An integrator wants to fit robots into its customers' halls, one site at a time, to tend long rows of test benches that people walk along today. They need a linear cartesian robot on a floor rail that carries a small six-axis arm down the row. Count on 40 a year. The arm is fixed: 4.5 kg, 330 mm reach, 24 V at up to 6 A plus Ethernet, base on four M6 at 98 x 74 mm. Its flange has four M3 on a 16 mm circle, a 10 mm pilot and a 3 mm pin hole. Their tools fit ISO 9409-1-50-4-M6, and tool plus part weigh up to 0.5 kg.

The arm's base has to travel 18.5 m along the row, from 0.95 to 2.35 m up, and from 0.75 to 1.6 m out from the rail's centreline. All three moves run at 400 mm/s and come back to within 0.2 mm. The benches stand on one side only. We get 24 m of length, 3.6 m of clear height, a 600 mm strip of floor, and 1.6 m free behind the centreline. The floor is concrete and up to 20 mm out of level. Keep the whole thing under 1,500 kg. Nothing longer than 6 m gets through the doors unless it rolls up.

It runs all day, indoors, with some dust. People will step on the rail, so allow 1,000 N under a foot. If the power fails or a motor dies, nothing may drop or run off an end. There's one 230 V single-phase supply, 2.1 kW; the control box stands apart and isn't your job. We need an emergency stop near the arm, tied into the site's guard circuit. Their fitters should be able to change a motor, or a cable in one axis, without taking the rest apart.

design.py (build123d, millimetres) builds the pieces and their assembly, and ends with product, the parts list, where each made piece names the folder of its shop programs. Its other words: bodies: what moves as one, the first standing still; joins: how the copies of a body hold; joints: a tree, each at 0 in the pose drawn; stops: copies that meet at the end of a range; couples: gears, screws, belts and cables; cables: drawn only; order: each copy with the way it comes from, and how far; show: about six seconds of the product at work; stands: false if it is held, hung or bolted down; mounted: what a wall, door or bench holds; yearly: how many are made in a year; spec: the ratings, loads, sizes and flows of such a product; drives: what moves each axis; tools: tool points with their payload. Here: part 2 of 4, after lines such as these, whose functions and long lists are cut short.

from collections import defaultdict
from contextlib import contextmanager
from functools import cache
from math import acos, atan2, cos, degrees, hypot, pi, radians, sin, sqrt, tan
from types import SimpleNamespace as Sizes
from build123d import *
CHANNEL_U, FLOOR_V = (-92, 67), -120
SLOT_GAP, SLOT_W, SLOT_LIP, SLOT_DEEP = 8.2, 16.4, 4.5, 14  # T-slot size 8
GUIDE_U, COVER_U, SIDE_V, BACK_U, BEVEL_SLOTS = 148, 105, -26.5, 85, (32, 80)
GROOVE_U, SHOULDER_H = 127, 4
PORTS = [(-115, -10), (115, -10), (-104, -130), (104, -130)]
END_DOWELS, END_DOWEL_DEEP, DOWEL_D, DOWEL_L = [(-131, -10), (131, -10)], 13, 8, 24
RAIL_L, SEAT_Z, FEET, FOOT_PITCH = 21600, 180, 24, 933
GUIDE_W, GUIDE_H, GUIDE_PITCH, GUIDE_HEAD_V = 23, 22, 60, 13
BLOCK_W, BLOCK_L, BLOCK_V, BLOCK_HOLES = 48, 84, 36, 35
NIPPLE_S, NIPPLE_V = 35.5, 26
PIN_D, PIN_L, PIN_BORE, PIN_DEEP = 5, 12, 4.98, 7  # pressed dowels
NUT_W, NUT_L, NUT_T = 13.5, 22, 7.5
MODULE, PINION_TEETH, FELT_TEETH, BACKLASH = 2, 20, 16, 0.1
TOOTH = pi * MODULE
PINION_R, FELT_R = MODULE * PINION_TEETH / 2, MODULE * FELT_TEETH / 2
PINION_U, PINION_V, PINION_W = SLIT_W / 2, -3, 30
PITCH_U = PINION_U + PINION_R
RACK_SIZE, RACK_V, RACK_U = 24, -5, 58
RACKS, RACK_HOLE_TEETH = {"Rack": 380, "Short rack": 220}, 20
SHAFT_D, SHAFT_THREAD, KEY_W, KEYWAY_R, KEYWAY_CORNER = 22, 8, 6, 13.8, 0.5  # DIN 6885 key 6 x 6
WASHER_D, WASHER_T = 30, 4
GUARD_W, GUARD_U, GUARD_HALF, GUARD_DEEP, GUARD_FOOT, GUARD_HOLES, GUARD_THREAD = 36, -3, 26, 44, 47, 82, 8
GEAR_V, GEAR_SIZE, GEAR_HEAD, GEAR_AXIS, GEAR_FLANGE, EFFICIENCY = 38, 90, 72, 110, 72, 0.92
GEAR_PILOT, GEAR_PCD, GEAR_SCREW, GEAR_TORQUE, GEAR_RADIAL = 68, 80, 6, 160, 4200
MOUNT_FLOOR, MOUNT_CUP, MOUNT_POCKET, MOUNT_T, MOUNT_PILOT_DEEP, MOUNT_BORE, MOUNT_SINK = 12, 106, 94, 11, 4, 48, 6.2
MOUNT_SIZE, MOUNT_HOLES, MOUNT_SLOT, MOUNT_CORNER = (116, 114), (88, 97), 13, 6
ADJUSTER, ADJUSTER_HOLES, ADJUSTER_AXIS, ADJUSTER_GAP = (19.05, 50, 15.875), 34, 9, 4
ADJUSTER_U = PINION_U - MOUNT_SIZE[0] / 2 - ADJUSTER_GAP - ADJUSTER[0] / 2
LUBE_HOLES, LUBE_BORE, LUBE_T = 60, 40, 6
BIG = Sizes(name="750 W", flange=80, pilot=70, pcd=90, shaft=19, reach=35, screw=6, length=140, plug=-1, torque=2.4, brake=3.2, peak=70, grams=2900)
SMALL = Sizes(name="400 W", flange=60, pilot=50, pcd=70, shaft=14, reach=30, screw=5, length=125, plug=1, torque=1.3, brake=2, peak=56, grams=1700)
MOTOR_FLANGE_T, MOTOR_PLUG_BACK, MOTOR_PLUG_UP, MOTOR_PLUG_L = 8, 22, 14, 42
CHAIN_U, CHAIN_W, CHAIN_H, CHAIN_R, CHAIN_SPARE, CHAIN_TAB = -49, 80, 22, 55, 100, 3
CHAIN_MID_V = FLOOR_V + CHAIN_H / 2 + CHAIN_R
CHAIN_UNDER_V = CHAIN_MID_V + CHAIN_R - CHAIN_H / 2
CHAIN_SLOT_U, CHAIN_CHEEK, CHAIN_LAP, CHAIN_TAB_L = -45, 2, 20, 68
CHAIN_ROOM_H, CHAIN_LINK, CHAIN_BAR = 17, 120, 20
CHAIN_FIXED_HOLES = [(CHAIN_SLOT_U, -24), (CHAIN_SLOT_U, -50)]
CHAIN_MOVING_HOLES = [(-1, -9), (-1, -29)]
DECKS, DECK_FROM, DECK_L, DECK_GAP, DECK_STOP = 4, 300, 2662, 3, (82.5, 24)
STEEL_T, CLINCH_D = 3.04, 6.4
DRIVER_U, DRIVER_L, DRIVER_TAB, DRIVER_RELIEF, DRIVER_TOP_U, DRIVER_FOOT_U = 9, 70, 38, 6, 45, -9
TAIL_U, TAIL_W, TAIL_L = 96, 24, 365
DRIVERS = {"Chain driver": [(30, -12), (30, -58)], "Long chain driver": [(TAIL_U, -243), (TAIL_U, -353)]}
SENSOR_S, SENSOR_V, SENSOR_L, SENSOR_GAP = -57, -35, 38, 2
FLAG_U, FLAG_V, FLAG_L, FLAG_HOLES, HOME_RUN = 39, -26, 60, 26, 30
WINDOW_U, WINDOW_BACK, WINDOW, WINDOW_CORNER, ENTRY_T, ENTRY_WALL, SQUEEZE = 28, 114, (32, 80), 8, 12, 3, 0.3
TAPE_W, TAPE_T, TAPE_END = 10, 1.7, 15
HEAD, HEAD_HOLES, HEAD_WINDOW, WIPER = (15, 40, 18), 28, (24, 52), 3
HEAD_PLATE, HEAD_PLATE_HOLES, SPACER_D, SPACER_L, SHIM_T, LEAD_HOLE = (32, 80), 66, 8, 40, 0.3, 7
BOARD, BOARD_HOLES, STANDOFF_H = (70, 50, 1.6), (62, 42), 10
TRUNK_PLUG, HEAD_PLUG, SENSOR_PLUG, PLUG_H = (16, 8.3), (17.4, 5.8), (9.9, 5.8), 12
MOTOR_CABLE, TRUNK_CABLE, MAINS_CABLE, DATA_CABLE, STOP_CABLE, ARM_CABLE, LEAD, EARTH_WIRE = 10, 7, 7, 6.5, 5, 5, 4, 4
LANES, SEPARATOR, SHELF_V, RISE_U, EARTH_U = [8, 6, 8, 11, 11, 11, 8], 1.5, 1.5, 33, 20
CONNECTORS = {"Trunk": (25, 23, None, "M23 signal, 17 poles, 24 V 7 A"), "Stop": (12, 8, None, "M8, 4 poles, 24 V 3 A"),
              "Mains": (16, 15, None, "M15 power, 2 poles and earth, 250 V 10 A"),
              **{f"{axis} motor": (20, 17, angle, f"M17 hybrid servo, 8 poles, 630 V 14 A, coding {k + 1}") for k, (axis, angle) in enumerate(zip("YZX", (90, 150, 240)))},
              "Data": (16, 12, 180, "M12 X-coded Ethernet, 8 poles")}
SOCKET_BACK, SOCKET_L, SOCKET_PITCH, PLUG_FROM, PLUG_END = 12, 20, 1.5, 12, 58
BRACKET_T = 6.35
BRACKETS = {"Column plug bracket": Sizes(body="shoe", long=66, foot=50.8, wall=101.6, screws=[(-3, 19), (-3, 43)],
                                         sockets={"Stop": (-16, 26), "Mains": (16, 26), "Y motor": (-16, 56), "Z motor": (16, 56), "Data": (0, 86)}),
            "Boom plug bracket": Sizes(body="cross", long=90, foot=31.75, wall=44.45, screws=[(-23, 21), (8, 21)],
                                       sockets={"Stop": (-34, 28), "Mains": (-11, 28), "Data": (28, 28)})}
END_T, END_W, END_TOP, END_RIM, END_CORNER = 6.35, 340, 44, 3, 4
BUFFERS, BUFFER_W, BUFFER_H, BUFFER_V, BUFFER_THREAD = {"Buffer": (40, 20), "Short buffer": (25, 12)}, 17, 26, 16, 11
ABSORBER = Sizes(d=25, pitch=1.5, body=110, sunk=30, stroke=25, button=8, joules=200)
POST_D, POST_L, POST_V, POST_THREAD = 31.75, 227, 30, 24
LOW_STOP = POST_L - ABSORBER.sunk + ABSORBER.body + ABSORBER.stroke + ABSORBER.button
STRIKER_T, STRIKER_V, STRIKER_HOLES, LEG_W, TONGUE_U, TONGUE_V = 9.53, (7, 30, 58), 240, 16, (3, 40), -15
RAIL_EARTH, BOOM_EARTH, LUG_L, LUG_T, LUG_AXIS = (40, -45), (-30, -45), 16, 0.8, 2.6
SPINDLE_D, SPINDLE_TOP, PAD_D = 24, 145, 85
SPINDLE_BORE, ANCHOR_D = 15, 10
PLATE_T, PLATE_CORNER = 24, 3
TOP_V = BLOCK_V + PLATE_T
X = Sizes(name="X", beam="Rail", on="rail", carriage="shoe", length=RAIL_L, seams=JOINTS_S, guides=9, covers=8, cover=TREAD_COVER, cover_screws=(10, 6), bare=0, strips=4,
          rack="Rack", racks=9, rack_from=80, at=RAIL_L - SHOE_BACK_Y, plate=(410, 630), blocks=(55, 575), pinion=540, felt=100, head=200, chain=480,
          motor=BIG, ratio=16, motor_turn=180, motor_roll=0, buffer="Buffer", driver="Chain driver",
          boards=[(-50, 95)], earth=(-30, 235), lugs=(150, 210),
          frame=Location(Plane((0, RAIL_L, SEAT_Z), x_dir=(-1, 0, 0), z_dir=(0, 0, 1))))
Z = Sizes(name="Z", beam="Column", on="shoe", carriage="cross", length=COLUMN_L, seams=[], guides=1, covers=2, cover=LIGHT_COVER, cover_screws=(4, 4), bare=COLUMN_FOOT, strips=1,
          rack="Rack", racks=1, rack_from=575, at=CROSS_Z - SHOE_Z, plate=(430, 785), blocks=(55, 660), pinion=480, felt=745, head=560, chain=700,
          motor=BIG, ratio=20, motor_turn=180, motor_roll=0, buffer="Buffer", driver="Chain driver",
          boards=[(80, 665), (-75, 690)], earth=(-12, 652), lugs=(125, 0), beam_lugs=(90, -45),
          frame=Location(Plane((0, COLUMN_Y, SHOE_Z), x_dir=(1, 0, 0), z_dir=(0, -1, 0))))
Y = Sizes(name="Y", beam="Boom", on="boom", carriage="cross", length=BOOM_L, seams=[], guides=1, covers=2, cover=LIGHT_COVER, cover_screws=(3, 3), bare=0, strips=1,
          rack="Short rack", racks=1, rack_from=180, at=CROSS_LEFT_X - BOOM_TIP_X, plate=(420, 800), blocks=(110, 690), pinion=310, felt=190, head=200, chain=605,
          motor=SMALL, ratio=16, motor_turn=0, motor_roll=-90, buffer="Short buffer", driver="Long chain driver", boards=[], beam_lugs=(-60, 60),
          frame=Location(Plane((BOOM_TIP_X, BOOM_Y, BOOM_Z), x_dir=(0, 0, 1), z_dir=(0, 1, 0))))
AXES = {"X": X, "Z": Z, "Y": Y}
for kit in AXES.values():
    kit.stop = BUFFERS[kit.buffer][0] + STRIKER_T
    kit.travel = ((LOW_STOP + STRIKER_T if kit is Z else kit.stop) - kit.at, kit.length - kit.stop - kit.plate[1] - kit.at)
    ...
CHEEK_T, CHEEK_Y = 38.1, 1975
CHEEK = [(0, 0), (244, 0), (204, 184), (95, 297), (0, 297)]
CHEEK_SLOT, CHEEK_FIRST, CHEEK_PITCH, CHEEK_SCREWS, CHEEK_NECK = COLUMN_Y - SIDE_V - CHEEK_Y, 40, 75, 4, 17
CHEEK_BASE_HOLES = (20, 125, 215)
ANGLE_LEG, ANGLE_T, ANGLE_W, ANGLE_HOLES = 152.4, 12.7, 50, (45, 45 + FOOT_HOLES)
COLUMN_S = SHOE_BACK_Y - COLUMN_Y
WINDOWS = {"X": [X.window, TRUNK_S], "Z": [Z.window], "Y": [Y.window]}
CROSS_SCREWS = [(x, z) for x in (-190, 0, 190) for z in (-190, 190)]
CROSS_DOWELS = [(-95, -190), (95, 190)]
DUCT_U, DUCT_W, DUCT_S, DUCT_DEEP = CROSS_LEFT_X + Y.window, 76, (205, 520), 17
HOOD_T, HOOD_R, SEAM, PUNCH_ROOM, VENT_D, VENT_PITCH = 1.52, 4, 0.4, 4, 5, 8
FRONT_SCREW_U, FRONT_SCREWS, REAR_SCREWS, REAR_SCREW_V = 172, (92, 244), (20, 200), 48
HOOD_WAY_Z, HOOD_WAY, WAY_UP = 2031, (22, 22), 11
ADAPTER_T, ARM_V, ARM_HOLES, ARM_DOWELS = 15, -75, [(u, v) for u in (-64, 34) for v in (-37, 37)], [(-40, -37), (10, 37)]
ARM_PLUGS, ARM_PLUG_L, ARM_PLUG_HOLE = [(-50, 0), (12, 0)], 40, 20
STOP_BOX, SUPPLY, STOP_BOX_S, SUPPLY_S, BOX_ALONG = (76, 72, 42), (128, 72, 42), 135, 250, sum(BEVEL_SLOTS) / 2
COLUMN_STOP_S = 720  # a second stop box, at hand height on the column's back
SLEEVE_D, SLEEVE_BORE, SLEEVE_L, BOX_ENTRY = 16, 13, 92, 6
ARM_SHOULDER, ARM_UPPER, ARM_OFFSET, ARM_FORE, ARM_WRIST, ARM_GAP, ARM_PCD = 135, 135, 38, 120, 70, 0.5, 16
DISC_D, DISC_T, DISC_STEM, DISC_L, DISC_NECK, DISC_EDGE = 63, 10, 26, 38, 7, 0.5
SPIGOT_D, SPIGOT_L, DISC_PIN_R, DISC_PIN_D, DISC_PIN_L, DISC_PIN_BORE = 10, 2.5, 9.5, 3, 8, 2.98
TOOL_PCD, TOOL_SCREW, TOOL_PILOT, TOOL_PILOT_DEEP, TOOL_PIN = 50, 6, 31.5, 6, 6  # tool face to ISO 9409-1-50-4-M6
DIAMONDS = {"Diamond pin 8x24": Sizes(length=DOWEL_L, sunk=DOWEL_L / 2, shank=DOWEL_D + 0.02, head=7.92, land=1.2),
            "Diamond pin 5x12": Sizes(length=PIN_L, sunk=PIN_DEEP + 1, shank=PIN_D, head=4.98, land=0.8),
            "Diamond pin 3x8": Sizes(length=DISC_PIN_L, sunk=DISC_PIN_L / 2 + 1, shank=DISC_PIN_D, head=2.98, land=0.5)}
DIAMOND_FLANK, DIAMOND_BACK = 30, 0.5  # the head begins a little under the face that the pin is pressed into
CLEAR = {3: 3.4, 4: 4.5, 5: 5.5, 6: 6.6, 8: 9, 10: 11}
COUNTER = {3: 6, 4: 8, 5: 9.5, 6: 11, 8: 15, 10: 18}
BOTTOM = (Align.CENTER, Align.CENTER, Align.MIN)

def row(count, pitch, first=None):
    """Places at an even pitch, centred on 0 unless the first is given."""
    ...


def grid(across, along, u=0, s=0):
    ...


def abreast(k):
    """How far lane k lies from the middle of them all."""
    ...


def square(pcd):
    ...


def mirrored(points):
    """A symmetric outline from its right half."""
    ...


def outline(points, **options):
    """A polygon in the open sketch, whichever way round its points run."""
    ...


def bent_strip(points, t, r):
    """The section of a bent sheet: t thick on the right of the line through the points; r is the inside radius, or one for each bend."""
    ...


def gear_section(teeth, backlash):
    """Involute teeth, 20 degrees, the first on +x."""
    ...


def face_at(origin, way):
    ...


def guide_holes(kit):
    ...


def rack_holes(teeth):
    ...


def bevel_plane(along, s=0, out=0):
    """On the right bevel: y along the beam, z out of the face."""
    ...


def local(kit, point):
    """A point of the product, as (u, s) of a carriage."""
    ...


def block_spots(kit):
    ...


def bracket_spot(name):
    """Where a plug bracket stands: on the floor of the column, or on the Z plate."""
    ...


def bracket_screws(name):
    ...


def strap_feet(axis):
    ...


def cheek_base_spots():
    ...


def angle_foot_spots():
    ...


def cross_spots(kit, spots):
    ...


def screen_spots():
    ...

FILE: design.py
def plate_holes(axis):
    """The holes of a carriage plate by face: (purpose, kind, size, depth, places). A counterbored hole's depth is its counterbore's."""
    kit = AXES[axis]
    top = [("guide blocks", "counter", 6, 6.5, [spot for u, s in block_spots(kit) for spot in grid(BLOCK_HOLES, BLOCK_HOLES, u, s)]),
           ("chain driver", "counter", 5, 10, [(u, kit.chain + s) for u, s in DRIVERS[kit.driver]]),
           ("head plate", "tap", 5, 12, [(GROOVE_U, kit.head + s) for s in row(2, HEAD_PLATE_HOLES)]),
           ("drive mount", "tap", 8, 16, grid(*MOUNT_HOLES, PINION_U, kit.pinion)),
           ("adjuster", "tap", 6, 13, [(ADJUSTER_U, kit.pinion + s) for s in row(2, ADJUSTER_HOLES)]),
           ("lubricator", "tap", 5, 12, [(PITCH_U - FELT_R + u, kit.felt) for u in row(2, LUBE_HOLES)]),
           ("hood straps", "tap", 5, 12, [local(kit, foot.position) for foot in strap_feet(axis)])]
    under = [("block pins", "ream", PIN_BORE, PIN_DEEP + 0.5, [(GUIDE_U + (BLOCK_W + PIN_D) / 2, s) for s in kit.blocks])]
    if kit.boards:
        top += [("board standoffs", "tap", 3, 8, [spot for u, s in kit.boards for spot in grid(*BOARD_HOLES, u, s)]),
                ("earth screw", "tap", 6, 12, [kit.earth])]
    if kit is X:
        top += [("column angles", "tap", 8, 16, angle_foot_spots()),
                ("column dowels", "ream", DOWEL_D, DOWEL_L / 2, [(u, COLUMN_S + v) for u, v in END_DOWELS])]
        under += [("column", "counter", 10, 10.5, [(u, COLUMN_S + v) for u, v in PORTS]), ("cheeks", "counter", 10, 10.5, cheek_base_spots()),
                  ("buffer post", "counter", 10, 10.5, [(-PINION_U, COLUMN_S + POST_V)])]
    elif kit is Z:
        top += [("Y plate", "tap", 8, 17, cross_spots(Z, CROSS_SCREWS)), ("Y plate dowels", "ream", DOWEL_D, DOWEL_L / 2, cross_spots(Z, CROSS_DOWELS)),
                ("plug bracket", "tap", 5, 12, [local(Z, spot.position) for spot in bracket_screws("Boom plug bracket")])]
    else:
        top.append(("Z plate dowels", "ream", DOWEL_D, DOWEL_L / 2 + 1, cross_spots(Y, CROSS_DOWELS)))
        under += [("Z plate", "counter", 8, 8.5, cross_spots(Y, CROSS_SCREWS)), ("hood screen", "tap", 5, 12, screen_spots()),
                  ("lifting eyes", "tap", 10, 15, cross_spots(Y, [(-415, z) for z in (-190, 190)]))]
    return {"top": top, "under": under}


def plate_edge_holes(axis):
    """Tapped holes in the edges of a carriage plate: (place, way out, thread, depth)."""
    kit = AXES[axis]
    holes = [((u, s, PLATE_T / 2), (0, out, 0), 6, 16) for u in row(2, STRIKER_HOLES) for s, out in ((0, -1), (kit.plate[1], 1))]
    if kit is X:
        holes += [((side * kit.plate[0] / 2, s, REAR_SCREW_V - BLOCK_V), (side, 0, 0), 5, 13) for side in (-1, 1) for s in REAR_SCREWS]
    return holes


def plate_openings(axis):
    """What passes through a carriage plate: (purpose, centre, size, corner radius)."""
    kit, drive = AXES[axis], MOUNT_CUP + MOUNT_SLOT - CLEAR[8]
    return [("drive mount", (PINION_U, kit.pinion), (drive, drive), drive / 2),
            ("felt wheel", (PITCH_U - FELT_R, kit.felt), (LUBE_BORE, LUBE_BORE), LUBE_BORE / 2),
            ("read head", (GROOVE_U, kit.head), HEAD_WINDOW, WINDOW_CORNER + 1),
            *[("cable window", (WINDOW_U, s), WINDOW, WINDOW_CORNER) for s in WINDOWS[axis]]]


@cache
def make_carriage_plate(axis):
    """Its underside, on the guide blocks, is z = 0."""
    kit = AXES[axis]
    with BuildPart() as part:
        with BuildSketch():
            RectangleRounded(*kit.plate, PLATE_CORNER, align=(Align.CENTER, Align.MIN))
            for _, centre, size, corner in plate_openings(axis):
                with Locations(centre):
                    Circle(corner, mode=Mode.SUBTRACT) if size[0] == 2 * corner else RectangleRounded(*size, corner, mode=Mode.SUBTRACT)
        extrude(amount=PLATE_T)
        if kit is Z:  # duct for the boom's cables, closed by the Y plate
            with BuildSketch(Plane.XY.offset(PLATE_T)):
                with Locations((DUCT_U, sum(DUCT_S) / 2)):
                    RectangleRounded(DUCT_W, DUCT_S[1] - DUCT_S[0], 12)
            extrude(amount=-DUCT_DEEP, mode=Mode.SUBTRACT)
        for face, holes in plate_holes(axis).items():
            for _, kind, size, depth, spots in holes:
                with Locations(*[Pos(u, s, PLATE_T) if face == "top" else Pos(u, s, 0) * Rot(180, 0, 0) for u, s in spots]):
                    CounterBoreHole(CLEAR[size] / 2, COUNTER[size] / 2, depth, PLATE_T) if kind == "counter" else Hole(size / 2, depth)
        for spot, out, thread, depth in plate_edge_holes(axis):
            with Locations(face_at(spot, out)):
                Hole(thread / 2, depth)
    return part.part


def cheek_spots():
    return [(CHEEK_SLOT, up) for up in row(CHEEK_SCREWS, CHEEK_PITCH, CHEEK_FIRST)]


@cache
def make_cheek(hand):
    """Hand 1 is the right cheek, -1 the left; z = 0 lies on the column."""
    with BuildPart() as part:
        with BuildSketch() as section:
            outline([(hand * y, z) for y, z in CHEEK])
            fillet([corner for corner in section.vertices() if corner.Y > 0], 8)
        extrude(amount=CHEEK_T)
        with Locations(*[(hand * y, z, CHEEK_T) for y, z in cheek_spots()]):
            CounterBoreHole(CLEAR[8] / 2, COUNTER[8] / 2, CHEEK_T - CHEEK_NECK)
        with Locations(*[face_at((hand * y, 0, CHEEK_T / 2), (0, -1, 0)) for y in CHEEK_BASE_HOLES]):
            Hole(5, 25)
    return part.part


@cache
def make_column_angle():
    """Ties the back of the column to the shoe plate"""
    with BuildPart() as part:
        with BuildSketch(Plane.YZ):
            outline([(0, 0), (ANGLE_LEG, 0), (ANGLE_LEG, ANGLE_T), (ANGLE_T, ANGLE_T), (ANGLE_T, ANGLE_LEG), (0, ANGLE_LEG)])
        extrude(amount=ANGLE_W / 2, both=True)
        with Locations(*[Pos(0, far, ANGLE_T) for far in ANGLE_HOLES], *[Pos(0, ANGLE_T, far) * Rot(-90, 0, 0) for far in ANGLE_HOLES]):
            Hole(CLEAR[8] / 2, ANGLE_T)
    return part.part


# ---------------------------------------------------------------- drives

@cache
def make_drive_mount():
    """A cup that sinks the gearbox through the carriage plate; its slots set the mesh. The gearbox seat is z = 0."""
    under = TOP_V - GEAR_V
    with BuildPart() as part:
        with BuildSketch(Plane.XY.offset(under)):
            RectangleRounded(*MOUNT_SIZE, MOUNT_CORNER)
            with Locations(*grid(*MOUNT_HOLES)):
                SlotOverall(MOUNT_SLOT, CLEAR[8], mode=Mode.SUBTRACT)
        extrude(amount=MOUNT_T)
        with Locations((0, 0, -MOUNT_FLOOR)):
            Cylinder(MOUNT_CUP / 2, MOUNT_FLOOR + under, align=BOTTOM)
        with Locations((0, 0, under + MOUNT_T)):
            Hole(MOUNT_POCKET / 2, under + MOUNT_T)
        CounterBoreHole(MOUNT_BORE / 2, GEAR_PILOT / 2, MOUNT_PILOT_DEEP, MOUNT_FLOOR)
        chamfer([edge for edge in part.edges().filter_by(GeomType.CIRCLE).filter_by_position(Axis.Z, 0, 0) if edge.radius == GEAR_PILOT / 2], 0.4)
        with Locations(*[Pos(u, s, -MOUNT_FLOOR) * Rot(180, 0, 0) for u, s in square(GEAR_PCD)]):
            CounterBoreHole(CLEAR[GEAR_SCREW] / 2, COUNTER[GEAR_SCREW] / 2, MOUNT_SINK, MOUNT_FLOOR)
        with Locations(*[Pos(GUARD_U, s, -MOUNT_FLOOR) * Rot(180, 0, 0) for s in row(2, GUARD_HOLES)]):
            Hole(2, GUARD_THREAD)
    return part.part


@cache
def make_pinion_guard():
    """A stirrup under the drive mount that closes both nips of the pinion and the rack; its feet are z = 0."""
    with BuildPart() as part:
        with BuildSketch(Plane.YZ):
            add(bent_strip(mirrored([(-GUARD_FOOT, 0), (-GUARD_HALF, 0), (-GUARD_HALF, -GUARD_DEEP)]), HOOD_T, HOOD_T))
        extrude(amount=GUARD_W / 2, both=True)
        with Locations(*[(0, s) for s in row(2, GUARD_HOLES)]):
            Hole(CLEAR[4] / 2, HOOD_T)
    return part.part


@cache
def make_mesh_adjuster():
    with BuildPart() as part:
        Box(*ADJUSTER, align=BOTTOM)
        with Locations(*[(0, s) for s in row(2, ADJUSTER_HOLES)]):
            Hole(CLEAR[6] / 2)
        with Locations(face_at((0, 0, ADJUSTER_AXIS), (1, 0, 0))):
            Hole(3)
    return part.part


@cache
def make_pinion():
    with BuildPart() as part:
        extrude(gear_section(PINION_TEETH, BACKLASH), PINION_W)
        Hole(SHAFT_D / 2)
        chamfer([edge for edge in part.edges().filter_by(GeomType.CIRCLE) if abs(edge.radius - SHAFT_D / 2) < 0.01], 0.5)
        with BuildSketch():
            RectangleRounded(KEYWAY_R, KEY_W, KEYWAY_CORNER, align=(Align.MIN, Align.CENTER))
        extrude(amount=PINION_W, mode=Mode.SUBTRACT)
    return part.part


@cache
def make_pinion_washer():
    with BuildPart() as part:
        Cylinder(WASHER_D / 2, WASHER_T, align=BOTTOM)
        chamfer(part.edges().filter_by(GeomType.CIRCLE).sort_by(Axis.Z)[-1], 0.5)
        Hole(CLEAR[SHAFT_THREAD] / 2)
    return part.part


def driver_holes(name):
    """A chain driver's holes for clinch nuts, on the faces that the screws come from."""
    return [*[(u, s, BLOCK_V) for u, s in DRIVERS[name]], *[(u, s, CHAIN_UNDER_V) for u, s in CHAIN_MOVING_HOLES]]


@cache
def make_chain_driver(name):
    """Reaches through the slit to the moving end of the chain, and carries the home sensor on a leg.

    The long one has a tail, which brings its screws out from behind the Z plate.
    """
    web, under, long = DRIVER_U + STEEL_T, CHAIN_UNDER_V - STEEL_T, name == "Long chain driver"
    reach = TAIL_U + TAIL_W / 2 if long else DRIVER_TOP_U
    with BuildPart() as part:
        with BuildSketch(Plane.XZ):
            add(bent_strip([(DRIVER_FOOT_U, CHAIN_UNDER_V), (DRIVER_U, CHAIN_UNDER_V), (DRIVER_U, BLOCK_V), (reach, BLOCK_V)], STEEL_T, STEEL_T))
        extrude(amount=DRIVER_L)
        if long:
            with Locations((reach, 0, BLOCK_V)):
                Box(TAIL_W, TAIL_L, STEEL_T, align=Align.MAX)
        with Locations((web, -DRIVER_TAB, under + 3 * STEEL_T)):
            Box(100, DRIVER_L, 20, align=Align.MAX, mode=Mode.SUBTRACT)
        with Locations((web, -DRIVER_TAB - DRIVER_RELIEF, under + 3 * STEEL_T)):
            Box(STEEL_T, DRIVER_L - DRIVER_TAB - DRIVER_RELIEF, under + 3 * STEEL_T - SENSOR_V + 15, align=Align.MAX)
        with Locations(*driver_holes(name)):
            Hole(CLINCH_D / 2, STEEL_T)
        with Locations(face_at((web, SENSOR_S, SENSOR_V), (1, 0, 0))):
            Hole(6.25, STEEL_T)
    return part.part


@cache
def make_home_flag():
    with BuildPart() as part:
        with BuildSketch(Plane.XZ):
            add(bent_strip([(PINION_U - 12, STEEL_T), (FLAG_U, STEEL_T), (FLAG_U, FLAG_V - FLOOR_V)], STEEL_T, STEEL_T))
        extrude(amount=FLAG_L / 2, both=True)
        with Locations(*[(PINION_U, s, STEEL_T) for s in row(2, FLAG_HOLES)]):
            Hole(CLEAR[5] / 2, STEEL_T)
    return part.part


@cache
def make_head_plate():
    """The read head hangs from it through the carriage plate, and lifts out with it."""
    with BuildPart() as part:
        with BuildSketch():
            RectangleRounded(*HEAD_PLATE, END_CORNER)
            with Locations((-HEAD_PLATE[0] / 2, 0)):
                SlotCenterToCenter(HEAD_PLATE[0], LEAD_HOLE, mode=Mode.SUBTRACT)
            for screw, pitch in ((4, HEAD_HOLES), (5, HEAD_PLATE_HOLES)):
                with Locations(*[(0, s) for s in row(2, pitch)]):
                    Circle(CLEAR[screw] / 2, mode=Mode.SUBTRACT)
        extrude(amount=STEEL_T)
    return part.part


@cache
def make_junction_board():
    with BuildPart() as part:
        with BuildSketch():
            RectangleRounded(*BOARD[:2], 2)
            with Locations(*grid(*BOARD_HOLES)):
                Circle(1.6, mode=Mode.SUBTRACT)
        extrude(amount=BOARD[2])
    return part.part


@cache
def make_tool_disc():
    """A spigot and a pin locate it on the arm's flange; its face centres, clocks and holds the tool."""
    spigot, pilot = SPIGOT_D / 2 - 0.01, TOOL_PILOT / 2
    with BuildPart() as part:
        with BuildSketch(Plane.XZ):
            outline([(0, -SPIGOT_L), (spigot - 0.4, -SPIGOT_L), (spigot, 0.4 - SPIGOT_L), (spigot, 0), (DISC_STEM / 2, 0), (DISC_STEM / 2, DISC_L - DISC_T),
                     (DISC_D / 2 - DISC_EDGE, DISC_L - DISC_T), (DISC_D / 2, DISC_L - DISC_T + DISC_EDGE), (DISC_D / 2, DISC_L - DISC_EDGE), (DISC_D / 2 - DISC_EDGE, DISC_L),
                     (pilot + 0.4, DISC_L), (pilot, DISC_L - 0.4), (pilot, DISC_L - TOOL_PILOT_DEEP), (0, DISC_L - TOOL_PILOT_DEEP)])
        revolve(axis=Axis.Z)
        with Locations((0, 0, DISC_L)):
            with Locations(*square(ARM_PCD)):
                CounterBoreHole(CLEAR[3] / 2, COUNTER[3] / 2, DISC_L - DISC_NECK)
            with Locations(*square(TOOL_PCD)):
                Hole(TOOL_SCREW / 2)
            with Locations((TOOL_PCD / 2, 0)):
                Hole(TOOL_PIN / 2)
        with Locations(Pos(DISC_PIN_R, 0, 0) * Rot(180, 0, 0)):
            Hole(DISC_PIN_BORE / 2, DISC_PIN_L / 2 + 1)
    return part.part


# ---------------------------------------------------------------- bought parts

def turned(profile, axis=Axis.Z):
    """A body of revolution from (radius, height) points."""
    with BuildPart() as part:
        with BuildSketch(Plane.XZ):
            outline(profile if axis == Axis.Z else [(h, r) for r, h in profile])
        revolve(axis=axis)
    return part.part


def stepped(steps, axis=Axis.Z):
    """A stepped shaft from (diameter, from, to)."""
    return turned([(0, steps[0][1]), *[point for d, a, b in steps for point in ((d / 2, a), (d / 2, b))], (0, steps[-1][2])], axis)


@cache
def make_screw(standard, d, length):
    """ISO 4762 cap screw, ISO 7380 button head, or set screw: ISO 4026 with a flat point, ISO 4029 with a cup point."""
    cup, rim = standard == "ISO4029", 0.2
    tip = d / 4 if cup else min(0.12 * d, 0.6)
    point = [(0, tip / 2 - length), (d / 2 - tip - rim, -length)] if cup else [(0, -length)]
    shank = [*point, (d / 2 - tip, -length), (d / 2, tip - length), (d / 2, 0)]
    if standard == "ISO4762":
        r, top, key = {3: 5.5, 4: 7, 5: 8.5, 6: 10, 8: 13, 10: 16}[d] / 2, d, {3: 2.5, 4: 3, 5: 4, 6: 5, 8: 6, 10: 8}[d]
        head = [(r, 0), (r, 0.9 * d), (0.9 * r, d)]
    elif standard == "ISO7380":
        r, top, key = {3: 5.7, 4: 7.6, 5: 9.5, 6: 10.5, 8: 14}[d] / 2, 0.55 * d, {3: 2, 4: 2.5, 5: 3, 6: 4, 8: 5}[d]
        head = [(r, 0), (r, 0.15 * top), (0.9 * r, 0.4 * top), (0.62 * key, top)]
    else:
        top, key, head = 0, d / 2, []
    with BuildPart() as part:
        add(turned([*shank, *head, (0, top)]))
        with BuildSketch(Plane.XY.offset(top)):
            RegularPolygon(key / 2, 6, major_radius=False)
        extrude(amount=-0.55 * (top or d), mode=Mode.SUBTRACT)
    return part.part


@cache
def make_nut(d, flats, high):
    with BuildPart() as part:
        with BuildSketch():
            RegularPolygon(flats / 2, 6, major_radius=False)
        extrude(amount=high)
        edge = 0.062 * flats
        add(turned([(d / 2, 0), (flats / 2, 0), (0.58 * flats, edge), (0.58 * flats, high - edge), (flats / 2, high), (d / 2, high)]), mode=Mode.INTERSECT)
    return part.part


@cache
def make_washer(bore, outside, thick):
    return turned([(bore / 2, 0), (outside / 2, 0), (outside / 2, thick), (bore / 2, thick)])


@cache
def make_dowel(d, length):
    return turned([(0, 0), (0.4 * d, 0), (d / 2, d / 10), (d / 2, length - d / 10), (0.4 * d, length), (0, length)])


@cache
def make_diamond_pin(name):
    """A round shank to press in, and a head that is ground away to two lands: it locates along y, and gives way along x"""
    pin, lean = DIAMONDS[name], tan(radians(DIAMOND_FLANK))
    shank, head, neck, lead = pin.shank / 2, pin.head / 2, pin.sunk - DIAMOND_BACK, pin.length / 12
    wide = pin.land / 2 + sqrt(head ** 2 - (pin.land / 2) ** 2) * lean
    with BuildPart() as part:
        add(turned([(0, 0), (0.8 * shank, 0), (shank, lead), (shank, neck), (head, neck), (head, pin.length - lead), (0.8 * head, pin.length), (0, pin.length)]))
        with BuildSketch(Plane.XY.offset(neck)):
            Circle(pin.shank)
            outline([(wide, 0), (0, wide / lean), (-wide, 0), (0, -wide / lean)], mode=Mode.SUBTRACT)
        extrude(amount=pin.length, mode=Mode.SUBTRACT)
    return part.part


@cache
def make_clinch_nut():
    return turned([(2.5, -0.9), (CLINCH_D / 2, -0.9), (CLINCH_D / 2, 0), (4.35, 0), (4.35, 2), (2.5, 2)])


@cache
def make_slot_nut(thread):
    """Rolls into the slot through its mouth; the sprung ball bears on the slot's floor, and keeps the nut where it is set."""
    with BuildPart() as part:
        with Locations((0, 0, -SLOT_LIP - NUT_T)):
            Box(NUT_W, NUT_L, NUT_T, align=BOTTOM)
        Hole(thread / 2)
        with Locations((0, NUT_L / 3, -SLOT_DEEP)):
            Cone(0.8, 2, SLOT_DEEP - SLOT_LIP - NUT_T, align=BOTTOM)  # the ball
    return part.part


def guide_section(play=0):
    half = GUIDE_W / 2 + play
    return mirrored([(half - 0.5, -play), (half, 0.5), (half, 6 + play), (half - 3, 9 + play), (half - 3, 13 - play), (half, 16 - play),
                     (half, GUIDE_H - 2 + play), (half - 2, GUIDE_H + play)])


@cache
def make_guide(axis):
    kit = AXES[axis]
    with BuildPart() as part:
        with BuildSketch(Plane.XZ):
            outline(guide_section())
        extrude(amount=kit.length / kit.guides / 2, both=True)
        with Locations(*[(0, s, GUIDE_H) for s in guide_holes(kit)]):
            CounterBoreHole(3.5, COUNTER[6] / 2, GUIDE_H - GUIDE_HEAD_V, GUIDE_H)
    return part.part


@cache
def make_guide_block():
    """A steel body between two end caps with wipers. The grease nipple points sideways, to +x, where a gun passes under the plate."""
    with BuildPart() as part:
        with Locations((0, 0, 5.5)):
            Box(BLOCK_W, 58, BLOCK_V - 5.5, align=BOTTOM)
            Box(BLOCK_W - 2, BLOCK_L, BLOCK_V - 7, align=BOTTOM)
        with BuildSketch(Plane.XZ):
            outline(guide_section(0.03))
        extrude(amount=BLOCK_L, both=True, mode=Mode.SUBTRACT)
        with Locations(face_at((BLOCK_W / 2 - 1, NIPPLE_S, NIPPLE_V), (1, 0, 0))):
            add(stepped([(8, 0, 4), (4.5, 4, 6), (6.5, 6, 10)]))
        with Locations(*[(u, s, BLOCK_V) for u, s in grid(BLOCK_HOLES, BLOCK_HOLES)]):
            Hole(3, 10)
    return part.part


@cache
def make_rack(teeth):
    """Its pitch line is x = 0, and it ends in the middle of a tooth gap."""
    lean, half, root = tan(radians(20)), TOOTH / 4 - BACKLASH / 2, 1.25 * MODULE
    end = teeth * TOOTH / 2
    flanks = [(u, s + side * (half + u * lean)) for s in row(teeth, TOOTH) for u, side in ((root, -1), (-MODULE, -1), (-MODULE, 1), (root, 1))]
    with BuildPart() as part:
        with BuildSketch():
            outline([(root, -end), *flanks, (root, end), (RACK_SIZE - MODULE, end), (RACK_SIZE - MODULE, -end)])
        extrude(amount=RACK_SIZE)
        with Locations(*[(RACK_U - PITCH_U, s, RACK_SIZE) for s in rack_holes(teeth)]):
            CounterBoreHole(3.5, COUNTER[6] / 2, 7, RACK_SIZE)
    return part.part


MOTORS = {motor.name: motor for motor in (BIG, SMALL)}
OUTPUT = [(SHAFT_D - 0.02, PINION_V + 1 - GEAR_V, PINION_V + PINION_W - GEAR_V), (30, PINION_V + PINION_W - GEAR_V, -3), (40, -3, 24), (70, 24, 62), (26, 62, GEAR_AXIS - 18)]
INPUT = [(34, -15, 22), (42, 22, 34), (34, 34, GEAR_FLANGE - 6)]


def room(steps, axis=Axis.Z, play=0.05):
    """The bore that a stepped shaft runs in: each shoulder stands back from the larger step."""
    shift = [-1, *[play if a[0] > b[0] else -play for a, b in zip(steps, steps[1:])], play]
    return stepped([(d + 2 * play, a + shift[k], b + shift[k + 1]) for k, (d, a, b) in enumerate(steps)], axis)


@cache
def make_gearbox(power):
    """Right-angle planetary gearbox: output flange on z = 0, motor toward +x."""
    motor = MOTORS[power]
    with BuildPart() as part:
        add(stepped([(GEAR_PILOT - 0.03, -3.5, 0), (GEAR_SIZE, 0, GEAR_AXIS - GEAR_HEAD / 2 + 1)]))
        with BuildSketch(Plane.YZ.offset(-GEAR_HEAD / 2)):
            with Locations((0, GEAR_AXIS)):
                RectangleRounded(GEAR_HEAD, GEAR_HEAD, 6)
        extrude(amount=GEAR_HEAD)
        with BuildSketch(Plane.YZ.offset(GEAR_HEAD / 2)):
            with Locations((0, GEAR_AXIS)):
                RectangleRounded(motor.flange, motor.flange, 5)
        extrude(amount=GEAR_FLANGE - GEAR_HEAD / 2)
        add(room([*OUTPUT[1:-1], (OUTPUT[-1][0], OUTPUT[-1][1], GEAR_AXIS)]), mode=Mode.SUBTRACT)
        with Locations((0, 0, GEAR_AXIS)):
            add(room([*INPUT[:-1], (INPUT[-1][0], INPUT[-1][1], GEAR_FLANGE)], Axis.X), mode=Mode.SUBTRACT)
        with Locations(*[Pos(u, s) * Rot(180, 0, 0) for u, s in square(GEAR_PCD)]):
            Hole(GEAR_SCREW / 2, 16)
        with Locations(Pos(GEAR_FLANGE, 0, GEAR_AXIS) * Rot(0, 90, 0)):
            Hole(motor.pilot / 2 + 0.02, 4)
            with Locations(*square(motor.pcd)):
                Hole(motor.screw / 2, 15)
    return part.part


@cache
def make_gearbox_output():
    end = OUTPUT[0][1]
    with BuildPart() as part:
        add(stepped(OUTPUT))
        with Locations((0, 0, end + 2)):
            Box(KEYWAY_R - 0.3, KEY_W - 0.02, 24, align=(Align.MIN, Align.CENTER, Align.MIN))
        with Locations(Pos(0, 0, end) * Rot(180, 0, 0)):
            Hole(SHAFT_THREAD / 2, 24)
    return part.part


@cache
def make_gearbox_input(power):
    motor = MOTORS[power]
    with BuildPart() as part:
        add(stepped(INPUT, Axis.X))
        with Locations(Pos(GEAR_FLANGE, 0, 0) * Rot(0, 90, 0)):
            Hole(motor.shaft / 2, motor.reach + 1)
        with Locations((GEAR_FLANGE, 0, 0)):
            Box(motor.reach, 5, motor.shaft / 2 + 2.3, align=(Align.MAX, Align.CENTER, Align.MIN), mode=Mode.SUBTRACT)
    return part.part


def rotor_steps(motor):
    return [(motor.shaft - 0.02, -motor.reach, 18), (motor.flange / 2, 18, motor.length - 55), (12, motor.length - 55, motor.length - 42),
            (motor.flange * 0.6, motor.length - 42, motor.length - 36), (8, motor.length - 36, motor.length - 10)]


@cache
def make_motor(power):
    """Servo motor with brake and encoder: flange on x = 0, shaft toward -x, its angled socket on +z."""
    motor = MOTORS[power]
    with BuildPart() as part:
        with BuildSketch(Plane.YZ):
            RectangleRounded(motor.flange, motor.flange, 5)
            with Locations(*square(motor.pcd)):
                Circle(CLEAR[motor.screw] / 2, mode=Mode.SUBTRACT)
        extrude(amount=MOTOR_FLANGE_T)
        with BuildSketch(Plane.YZ.offset(MOTOR_FLANGE_T)):
            Rectangle(motor.flange, motor.flange)
            with Locations(*square(motor.pcd + 16)):
                RectangleRounded(25, 25, 6, mode=Mode.SUBTRACT)
        extrude(amount=motor.length - MOTOR_FLANGE_T)
        add(stepped([(motor.pilot, -3, 0)], Axis.X))
        with Locations((motor.length - MOTOR_PLUG_BACK, 0, motor.flange / 2)):
            Box(24, 24, MOTOR_PLUG_UP + 11, align=BOTTOM)
            with Locations(Pos(0, 0, MOTOR_PLUG_UP) * Rot(0, 90 * motor.plug, 0)):
                add(stepped([(16, 0, 18), (20, 18, MOTOR_PLUG_L)]))
        add(room(rotor_steps(motor), Axis.X), mode=Mode.SUBTRACT)
    return part.part


@cache
def make_rotor(power):
    """Shaft with its key, magnets and brake disc."""
    motor = MOTORS[power]
    with BuildPart() as part:
        add(stepped(rotor_steps(motor), Axis.X))
        with Locations((2 - motor.reach, 0, 0)):
            Box(motor.reach - 10, 4.98, motor.shaft / 2 + 2, align=(Align.MIN, Align.CENTER, Align.MIN))
    return part.part


FELT_V = (-2, 18)


@cache
def make_lubricator():
    """A grease cartridge on a flange, with the hollow axle of its felt wheel; the flange is z = 0."""
    low, high = FELT_V[0] - TOP_V - 0.1, FELT_V[1] - TOP_V + 0.1
    with BuildPart() as part:
        with BuildSketch():
            RectangleRounded(LUBE_HOLES + 16, 46, 10)
            with Locations(*[(u, 0) for u in row(2, LUBE_HOLES)]):
                Circle(CLEAR[5] / 2, mode=Mode.SUBTRACT)
        extrude(amount=LUBE_T)
        add(stepped([(16, low - 2, low), (10, low, high), (16, high, 0), (20, 0, 14), (44, 14, 62), (38, 62, 72)]))
    return part.part

@cache
def make_felt_wheel():
    with BuildPart() as part:
        extrude(gear_section(FELT_TEETH, 2 * BACKLASH), FELT_V[1] - FELT_V[0])
        Hole(5.05)
    return part.part


@cache
def make_chain(axis):
    kit = AXES[axis]
    fixed, moving = kit.chain_fixed - kit.chain_loop, kit.at + kit.chain - kit.chain_loop
    runs, inside = [(fixed, -CHAIN_R), (moving, CHAIN_R)], sum(LANES) + (len(LANES) - 1) * SEPARATOR
    with BuildSketch() as band:
        Circle(CHAIN_R + CHAIN_H / 2)
        Circle(CHAIN_R - CHAIN_H / 2, mode=Mode.SUBTRACT)
        split(bisect_by=Plane.YZ)
        for end, v in runs:
            with Locations((end / 2, v)):
                Rectangle(-end, CHAIN_H)
    with BuildPart() as bar:
        with BuildSketch(Plane.XZ):
            Rectangle(inside + 2, CHAIN_H - 1)
            for k, width in enumerate(LANES):
                with Locations((abreast(k), 0)):
                    Rectangle(width, CHAIN_ROOM_H, mode=Mode.SUBTRACT)
            with Locations((abreast(0), SHELF_V)):
                Rectangle(LANES[0], SEPARATOR)
        extrude(amount=CHAIN_BAR / 2, both=True)
    with BuildPart() as part:
        for side in (-1, 1):
            extrude(Plane.YZ.offset(side * inside / 2) * band.sketch, side * (CHAIN_W - inside) / 2, dir=(1, 0, 0))
        with Locations(*[Pos(0, s, v) * Rot(180 * (v > 0), 0, 0) for end, v in runs for s in row(int(-end / CHAIN_LINK), CHAIN_LINK, end + CHAIN_BAR)],
                       Rot(90, 0, 0) * Pos(0, 0, -CHAIN_R)):
            add(bar.part)
        with Locations((0, fixed, FLOOR_V - CHAIN_MID_V)):
            Box(CHAIN_W, CHAIN_TAB_L, CHAIN_TAB, align=(Align.CENTER, Align.MAX, Align.MIN))
            with Locations(*[(u, -CHAIN_TAB_L, 0) for u in row(7, 10)]):
                Box(4, 20, CHAIN_TAB, align=BOTTOM, mode=Mode.SUBTRACT)
            with Locations(*[(u - CHAIN_U, s, CHAIN_TAB) for u, s in CHAIN_FIXED_HOLES]):
                Hole(CLEAR[5] / 2, CHAIN_TAB)
    return part.part


@cache
def make_chain_end():
    """The chain's moving end: a yoke over the last link, with a comb for cable ties and a foot toward the slit."""
    inner, top = CHAIN_W / 2 + 0.2, CHAIN_H + 0.2
    with BuildPart() as part:
        with BuildSketch(Plane.XZ.offset(-CHAIN_LAP)):
            with Locations((CHAIN_U, CHAIN_UNDER_V)):
                outline(mirrored([(inner, top), (inner, 0), (inner + CHAIN_CHEEK, 0), (inner + CHAIN_CHEEK, top + CHAIN_CHEEK)]))
            with Locations((CHAIN_U + inner, CHAIN_UNDER_V)):
                Rectangle(DRIVER_U - STEEL_T - CHAIN_U - inner - 1, CHAIN_TAB, align=(Align.MIN, Align.MIN))
        extrude(amount=CHAIN_LAP + DRIVER_TAB)
        with Locations(*[(CHAIN_U + u, -DRIVER_TAB, CHAIN_UNDER_V + top) for u in row(7, 10)]):
            Box(4, 20, CHAIN_CHEEK, align=BOTTOM, mode=Mode.SUBTRACT)
        with Locations(*[(u, s, CHAIN_UNDER_V + CHAIN_TAB) for u, s in CHAIN_MOVING_HOLES]):
            Hole(CLEAR[5] / 2, CHAIN_TAB)
    return part.part


@cache
def make_scale(axis):
    with BuildPart() as part:
        Box(TAPE_W, AXES[axis].length - 2 * TAPE_END, TAPE_T, align=BOTTOM)
    return part.part


@cache
def make_read_head():
    """A wiper at each end sweeps the scale's cover strip."""
    with BuildPart() as part:
        Box(*HEAD, align=(Align.CENTER, Align.CENTER, Align.MAX))
        with Locations(*[(0, s, -HEAD[2] - 0.5) for s in row(2, HEAD[1] + WIPER)]):
            Box(HEAD[0] - 1, WIPER, HEAD[2] / 2, align=BOTTOM)
        with Locations(*[(0, s) for s in row(2, HEAD_HOLES)]):
            Hole(2, 9)
    return part.part


@cache
def make_head_shim():
    """Slides under an end of the head plate, and sets the read head 0.6 over its scale."""
    with BuildPart() as part:
        with BuildSketch():
            Rectangle(HEAD_PLATE[0], 12)
            with Locations((-HEAD_PLATE[0] / 2, 0)):
                SlotCenterToCenter(HEAD_PLATE[0], CLEAR[5], mode=Mode.SUBTRACT)
        extrude(amount=SHIM_T)
    return part.part


@cache
def make_home_sensor():
    return stepped([(8, -SENSOR_L - 4, -SENSOR_L), (12, -SENSOR_L, -2), (10.5, -2, 0)])


@cache
def make_buffer(name):
    """A foam block that fills the groove, whose walls keep it from folding over."""
    with BuildPart() as part:
        with BuildSketch():
            RectangleRounded(BUFFER_W, BUFFER_H, 3)
        extrude(amount=BUFFERS[name][0])
        with Locations(Rot(180, 0, 0)):
            Hole(3, BUFFER_THREAD)
    return part.part


@cache
def make_shock_absorber():
    """Its lock nut stands on z = 0."""
    top = ABSORBER.body - ABSORBER.sunk
    with BuildPart() as part:
        add(stepped([(ABSORBER.d, -ABSORBER.sunk, top), (8, top, top + ABSORBER.stroke), (20, top + ABSORBER.stroke, LOW_STOP - POST_L)]))
        with BuildSketch():
            RegularPolygon(15, 6, major_radius=False)
        extrude(amount=8)
    return part.part


@cache
def make_levelling_foot():
    """A dished pad under a hollow spindle with spanner flats."""
    bore = SPINDLE_BORE / 2
    with BuildPart() as part:
        add(turned([(bore, 0), (PAD_D / 2 - 7, 0), (PAD_D / 2, 10), (PAD_D / 2, 14), (24, 24), (19, 26), (19, 42), (SPINDLE_D / 2, 42),
                    (SPINDLE_D / 2, SPINDLE_TOP - 16), (bore, SPINDLE_TOP - 16)]))
        with BuildSketch(Plane.XY.offset(SPINDLE_TOP - 16)):
            RegularPolygon(9.5, 6, major_radius=False)
            Circle(bore, mode=Mode.SUBTRACT)
        extrude(amount=16)
    return part.part


@cache
def make_anchor():
    """Bonded anchor rod with its washer and nut, drawn from the floor up."""
    with BuildPart() as part:
        add(stepped([(ANCHOR_D, 0, SPINDLE_TOP), (24, SPINDLE_TOP, SPINDLE_TOP + 3), (ANCHOR_D, SPINDLE_TOP + 3, SPINDLE_TOP + 24)]))
        with BuildSketch(Plane.XY.offset(SPINDLE_TOP + 3)):
            RegularPolygon(8, 6, major_radius=False)
        extrude(amount=8.4)
    return part.part


@cache
def make_socket(service):
    """A panel socket on z = 0: one key clocks its plug, and a second one codes it."""
    thread, shell, code, _ = CONNECTORS[service]
    bore = 0.4 * shell
    with BuildPart() as part:
        add(stepped([(thread, -SOCKET_BACK, 0), (shell, 0, SOCKET_L)]))
        with BuildSketch():
            RegularPolygon(thread / 2 + 1.5, 6, major_radius=False)
        extrude(amount=5)
        with Locations((0, 0, SOCKET_L)):
            Hole(bore, 12)
        with Locations(*[Rot(0, 0, angle) * Pos(0, bore, SOCKET_L - 12) for angle in (0, code) if angle is not None]):
            Box(shell / 8, shell / 8, 10, align=BOTTOM)
    return part.part


@cache
def make_cable_plug(service):
    shell = CONNECTORS[service][1]
    with BuildPart() as part:
        add(stepped([(shell + 4, PLUG_FROM, SOCKET_L + 6), (shell + 2, SOCKET_L + 6, PLUG_END - 10), (shell - 1, PLUG_END - 10, PLUG_END)]))
        with Locations(Pos(0, 0, PLUG_FROM) * Rot(180, 0, 0)):
            Hole(shell / 2, SOCKET_L - PLUG_FROM)
    return part.part


@cache
def make_earth_lug():
    """A ring lug with its crimp barrel toward -x."""
    with BuildPart() as part:
        with BuildSketch():
            Circle(5.5)
            Rectangle(LUG_L, 4, align=(Align.MAX, Align.CENTER))
            Circle(3.2, mode=Mode.SUBTRACT)
        extrude(amount=LUG_T)
        with Locations((0, 0, LUG_AXIS)):
            add(stepped([(5, -LUG_L, 7 - LUG_L)], Axis.X))
    return part.part


@cache
def make_lead_grommet():
    """A slit grommet whose groove slides into the slot of the head plate."""
    r, bore = (LEAD_HOLE + SQUEEZE) / 2, LEAD / 2 + 0.2
    return turned([(bore, -1.5), (5.5, -1.5), (5.5, 0), (r, 0), (r, STEEL_T), (5.5, STEEL_T), (5.5, STEEL_T + 1.5), (bore, STEEL_T + 1.5)])


@cache
def make_cable_entry():
    """An open rubber liner for a cable window, wide enough for the plugs; its lip lies under the plate, z = 0."""
    with BuildPart() as part:
        for more, high in ((SQUEEZE, ENTRY_T), (4, -2)):
            with BuildSketch():
                RectangleRounded(WINDOW[0] + more, WINDOW[1] + more, WINDOW_CORNER + more / 2)
                RectangleRounded(WINDOW[0] - 2 * ENTRY_WALL, WINDOW[1] - 2 * ENTRY_WALL, WINDOW_CORNER - ENTRY_WALL, mode=Mode.SUBTRACT)
            extrude(amount=high)
    return part.part


@cache
def make_hood_grommet():
    """A slit grommet whose groove slides into the notch of the Z hood."""
    with BuildPart() as part:
        for more, z, thick in ((SQUEEZE / 2, -HOOD_T, HOOD_T), (2, 0, 1.5), (2, -HOOD_T - 1.5, 1.5)):
            with Locations((0, 0, z)):
                Box(HOOD_WAY[0] + more, HOOD_WAY[1] + 2 * more, thick, align=(Align.MIN, Align.CENTER, Align.MIN))
        with Locations((WAY_UP - 0.5, 0)):
            Hole(MOTOR_CABLE / 2 + 0.2)
    return part.part


@cache
def make_cable_sleeve():
    return turned([(SLEEVE_BORE / 2, -SLEEVE_L), ((SLEEVE_D + SQUEEZE) / 2, -SLEEVE_L), ((SLEEVE_D + SQUEEZE) / 2, 0), (SLEEVE_BORE / 2, 0)])


@cache
def make_standoff():
    with BuildPart() as part:
        with BuildSketch():
            RegularPolygon(2.75, 6, major_radius=False)
        extrude(amount=STANDOFF_H)
        add(stepped([(3, -6, 0)]))
        with Locations((0, 0, STANDOFF_H)):
            Hole(1.5, 7)
    return part.part


@cache
def make_plug(size):
    """A shrouded header with its keyed, latching plug."""
    with BuildPart() as part:
        Box(*size, 7, align=BOTTOM)
        Box(size[0] - 1.6, size[1] - 1.6, PLUG_H, align=BOTTOM)
        with Locations((0, size[1] / 2 - 1, 0)):
            Box(3, 2, PLUG_H - 1, align=BOTTOM)
    return part.part


def box_holes(size):
    """Two screws on a diagonal, one over each slot of the bevel."""
    across = BEVEL_SLOTS[1] - BEVEL_SLOTS[0]
    return [(side * across / 2, side * (size[0] / 2 - 10)) for side in (-1, 1)]


def housing(size):
    """A box whose cables come in through its floor."""
    with BuildPart() as part:
        with BuildSketch():
            RectangleRounded(size[1], size[0], 4)
        extrude(amount=size[2])
        fillet(part.edges().group_by(Axis.Z)[-1], 2)
        with Locations(*[(x, y, size[2]) for x, y in box_holes(size)]):
            CounterBoreHole(CLEAR[5] / 2, COUNTER[5] / 2, size[2] - 4)
        Hole(SLEEVE_BORE / 2, BOX_ENTRY)
    return part.part


@cache
def make_arm_supply():
    return housing(SUPPLY)


@cache
def make_stop_box():
    with BuildPart() as part:
        add(housing(STOP_BOX))
        with Locations((0, 0, STOP_BOX[2])):
            Hole(11, 12)
    return part.part


@cache
def make_stop_button():
    return turned([(0, -12), (11, -12), (11, 12), (19, 14), (19, 21), (14, 26), (0, 28)])


# The six-axis arm: each link about its own joint, in the arm's zero pose (z along axis 1, the forearm along +x)
ARM_SEAM, FORE_SEAM, WRIST_SEAM = 88, 62, 62


@cache
def make_arm_base():
    with BuildPart() as part:
        with BuildSketch():
            with Locations((-15, 0)):
                RectangleRounded(120, 92, 10)
        extrude(amount=8)
        for z, centre, length, width in ((8, -16, 114, 62), (45, -9, 96, 64), (ARM_SEAM, 0, 66, 65.9)):
            with BuildSketch(Plane.XY.offset(z)):
                with Locations((centre, 0)):
                    RectangleRounded(length, width, width / 2 - (8 if z < ARM_SEAM else 0.5))
        loft()
        with Locations(*[(x, y, -ARM_PLUG_L) for x, y in ARM_PLUGS]):
            Cylinder(7.5, ARM_PLUG_L, align=BOTTOM)  # M12 plugs for Ethernet and 24 V
        with Locations(*[(x, y, 8) for x, y in ARM_HOLES]):
            Hole(CLEAR[6] / 2, 8)
        with Locations(*[(x, y, 8) for x, y in ARM_DOWELS]):
            Hole(PIN_D / 2 + 0.02, 8)
        with Locations((0, 0, ARM_SEAM)):
            Hole(20.05, 20)
    return part.part


@cache
def make_arm_shoulder():
    with BuildPart() as part:
        add(stepped([(40, ARM_SEAM - 19.5, ARM_SEAM + ARM_GAP), (66, ARM_SEAM + ARM_GAP, ARM_SEAM + 13)]))
        with BuildSketch(Plane.XZ):
            with Locations((0, ARM_SHOULDER)):
                Circle(30)
                Rectangle(52, ARM_SHOULDER - ARM_SEAM - 10, align=(Align.CENTER, Align.MAX))
        extrude(amount=19.5, both=True)
        with Locations(Pos(0, 0, ARM_SHOULDER) * Rot(90, 0, 0)):
            Cylinder(15, 60)
    return part.part


@cache
def make_arm_upper():
    with BuildPart() as part:
        with BuildSketch(Plane.XZ):
            Circle(33)
            with Locations((0, ARM_UPPER)):
                Circle(29)
            outline(mirrored([(32, 0), (27, 0.45 * ARM_UPPER), (28, ARM_UPPER)]))
        extrude(amount=34, both=True)
        fillet(part.faces().filter_by(Axis.Y).edges(), 5)
        with BuildSketch(Plane.XZ):
            Circle(44)
            outline([(-40, ARM_UPPER + 40), (-40, ARM_UPPER - 66), (-18, ARM_UPPER - 66), (0, ARM_UPPER - 48), (40, ARM_UPPER - 68), (40, ARM_UPPER + 40)])
        extrude(amount=20, both=True, mode=Mode.SUBTRACT)
        with Locations(Rot(90, 0, 0), Pos(0, 0, ARM_UPPER) * Rot(90, 0, 0)):
            Cylinder(15.05, 60.2, mode=Mode.SUBTRACT)
    return part.part


@cache
def make_arm_elbow():
    with BuildPart() as part:
        with BuildSketch(Plane.XZ) as section:
            outline([(-27, -26), (22, -26), (30, 8), (FORE_SEAM, 14), (FORE_SEAM, ARM_OFFSET + 24), (-27, ARM_OFFSET + 24)])
            fillet([corner for corner in section.vertices() if corner.X < FORE_SEAM], 16)
        extrude(amount=19.5, both=True)
        fillet([edge for edge in part.faces().filter_by(Axis.Y).edges() if edge.center().X < FORE_SEAM - 0.1], 4)
        with Locations(Rot(90, 0, 0)):
            Cylinder(15, 60)
        with Locations(Pos(FORE_SEAM, 0, ARM_OFFSET) * Rot(0, 90, 0)):
            Hole(13.05, 16)
    return part.part


@cache
def make_arm_forearm():
    with BuildPart() as part:
        add(stepped([(26, FORE_SEAM - 15.5, FORE_SEAM + ARM_GAP), (46, FORE_SEAM + ARM_GAP, ARM_FORE - 36)], Axis.X))
        with BuildSketch(Plane.XZ):
            with Locations((ARM_FORE - 12, 0)):
                SlotCenterToCenter(24, 44)
            with Locations((ARM_FORE - 38, 0)):
                Rectangle(20, 30)
        fork = extrude(amount=23, both=True, mode=Mode.PRIVATE)
        add(fork & stepped([(52, FORE_SEAM + 10, ARM_FORE + 30)], Axis.X))
        with Locations((ARM_FORE, 0, 0)):
            Box(72, 27, 60, mode=Mode.SUBTRACT)
            with Locations(Rot(90, 0, 0)):
                Cylinder(9.05, 38.2, mode=Mode.SUBTRACT)
    return part.part


@cache
def make_arm_wrist():
    with BuildPart() as part:
        with BuildSketch(Plane.XZ):
            with Locations((16, 0)):
                SlotCenterToCenter(32, 42)
        extrude(amount=13, both=True)
        add(turned([(0, 36), (13, 36), (22, 43), (22, WRIST_SEAM - 3), (19, WRIST_SEAM), (0, WRIST_SEAM)], Axis.X))
        with Locations(Rot(90, 0, 0)):
            Cylinder(9, 38)
        with Locations(Pos(WRIST_SEAM, 0, 0) * Rot(0, 90, 0)):
            Hole(10.05, 10)
    return part.part


@cache
def make_arm_flange():
    with BuildPart() as part:
        add(stepped([(20, WRIST_SEAM - 9.5, WRIST_SEAM + ARM_GAP), (DISC_STEM, WRIST_SEAM + ARM_GAP, ARM_WRIST)], Axis.X))
        with Locations(Pos(ARM_WRIST, 0, 0) * Rot(0, 90, 0)):
            Hole(SPIGOT_D / 2, SPIGOT_L + 0.5)
            chamfer(part.edges(Select.LAST).filter_by(GeomType.CIRCLE).sort_by(Axis.X)[-1], 0.5)
            with Locations(*square(ARM_PCD)):
                Hole(1.5, 6.5)
            with Locations((DISC_PIN_R, 0)):
                Hole(DISC_PIN_D / 2 + 0.01, DISC_PIN_L / 2 + 1)
    return part.part


# ---------------------------------------------------------------- the pieces in their places, in the order of assembly

places, bodies, joins, stops, steps = defaultdict(list), defaultdict(list), [], [], [[]]
UP, OVER = Vector(0, 0, 1), Rot(180, 0, 0)


def way_of(place, way=(0, 0, 1)):
    """A direction of a frame, in the product."""
    return [round(v, 5) + 0.0 for v in (place * Pos(way)).position - place.position]


def point_of(place, point=(0, 0, 0)):
    return [round(v, 3) + 0.0 for v in (place * Pos(point)).position]


def copies(piece, spots, body):
    names = [f"{piece}-{len(places[piece]) + k + 1}" for k in range(len(spots))]
    places[piece] += spots
    bodies[body] += names
    return names


def step(names, way, travel):
    steps[-1].append({"put": names, "from": way, "travel": round(travel)})


def put(piece, spots, body, travel=60, way=None, abutting=False):
    """Copies that come in along one way, their own z unless given; lengths that abut go in by turns."""
    names = copies(piece, spots, body)
    by_way = defaultdict(list)
    for k, (name, spot) in enumerate(zip(names, spots)):
        by_way[(k % 2 if abutting else 0, *(way or way_of(spot)))].append(name)
    for (_, *come), some in sorted(by_way.items()):
        step(some, come, travel)
    return names


@contextmanager
def aside(name, way=None, travel=None, path=None):
    """What is put inside is built on the bench, and goes in as one: straight, or along a path."""
    steps.append([])
    yield
    group = {"group": name, "steps": steps.pop()}
    steps[-1] += [group, {"put": [f"@{name}"], **({"path": path} if path else {"from": way, "travel": travel})}]


def mouth(u, v, angle, s):
    return Pos(u, s, v) * Rot(0, -angle, 0)


def lengths(kit, count):
    """The middles of equal lengths laid end to end along a beam."""
    return row(count, kit.length / count, kit.length / count / 2)


def racks(kit):
    """The middles of the racks, which butt end to end."""
    long = RACKS[kit.rack] * TOOTH
    return row(kit.racks, long, kit.rack_from + long / 2)


def flags(kit):
    """The middles of the two flags: at each end the sensor meets one shortly before the carriage reaches its buffers."""
    return [kit.at + kit.chain + SENSOR_S + end - way * (HOME_RUN - FLAG_L / 2) for end, way in zip(kit.travel, (-1, 1))]


def snap_in(kit, names, s, length):
    """Strips about the place s snap into every length of the beam that they lie in."""
    first, last = [sum(seam < s + end for seam in kit.seams) for end in row(2, length)]
    joins.extend([name, profile, "snap"] for name in names for profile in kit.profiles[first:last + 1])


FOOT_STATIONS = [Pos(0, RAIL_L / 2 + s, 0) * Rot(0, 0, turn) for s in row(FEET, FOOT_PITCH) for turn in (0, 180)]
BOX_SPOTS = {"Stop box": (STOP_BOX, bevel_plane(BOX_ALONG, STOP_BOX_S)), "Arm supply": (SUPPLY, bevel_plane(BOX_ALONG, SUPPLY_S))}
COLUMN_STOP = bevel_plane(BOX_ALONG, COLUMN_STOP_S)
DECK_STOP_S = DECK_FROM - DECK_STOP[1] / 2 - 0.5
LUGS = {}


def fit_earth(name, seat, body, turns, screw="Button screw M6x12"):
    """An earthing point: a serrated washer, a lug for each earth wire, and their screw."""
    put("Lock washer", [seat], body, 30)
    LUGS[name] = [(body, seat * Pos(0, 0, (k + 1) * LUG_T) * Rot(0, 0, turn)) for k, turn in enumerate(turns)]
    for _, lug in LUGS[name]:
        put("Earth lug", [lug], body, 30)
    put(screw, [seat * Pos(0, 0, (len(turns) + 1) * LUG_T)], body, 30)


def socket_spot(name, service):
    """A socket in the wall of a plug bracket, z toward its plug."""
    x, z = BRACKETS[name].sockets[service]
    return bracket_spot(name) * Pos(x, 0, z) * Rot(90, 0, 0)


def fit_plug_bracket(name):
    body = BRACKETS[name].body
    with aside(name.lower(), way_of(bracket_spot(name)), 160):
        put(name, [bracket_spot(name)], body)
        for service in BRACKETS[name].sockets:
            put(f"{service} socket", [socket_spot(name, service)], body, 20)
    put("Button screw M5x16", [spot * Pos(0, 0, BRACKET_T) for spot in bracket_screws(name)], body, 20)


def plug_in(name):
    for service in BRACKETS[name].sockets:
        put(f"{service} plug", [socket_spot(name, service)], BRACKETS[name].body, 12)


def fit_clinch_nuts(sheet, holes, body):
    joins.extend([nut, sheet, "press"] for nut in put("Clinch nut", [hole * Pos(0, 0, -STEEL_T) * OVER for hole in holes], body, 8))


def fit_diamond_pin(name, hole, centre, host, body, deep=None):
    """It is pressed home with its lands square to the line from the round dowel or spigot at centre."""
    spot = Location(Plane(hole.position, x_dir=hole.position - centre.position, z_dir=way_of(hole)))
    joins.append([*put(name, [spot * Pos(0, 0, -(deep or DIAMONDS[name].sunk))], body), host, "press"])


def fit_dowels(holes, host, body, deep=None):
    """A diamond pin in the first hole, and a round dowel in the second."""
    fit_diamond_pin("Diamond pin 8x24", *holes, host, body, deep)
    put("Dowel 8x24", [holes[1] * Pos(0, 0, -DOWEL_L / 2)], body)
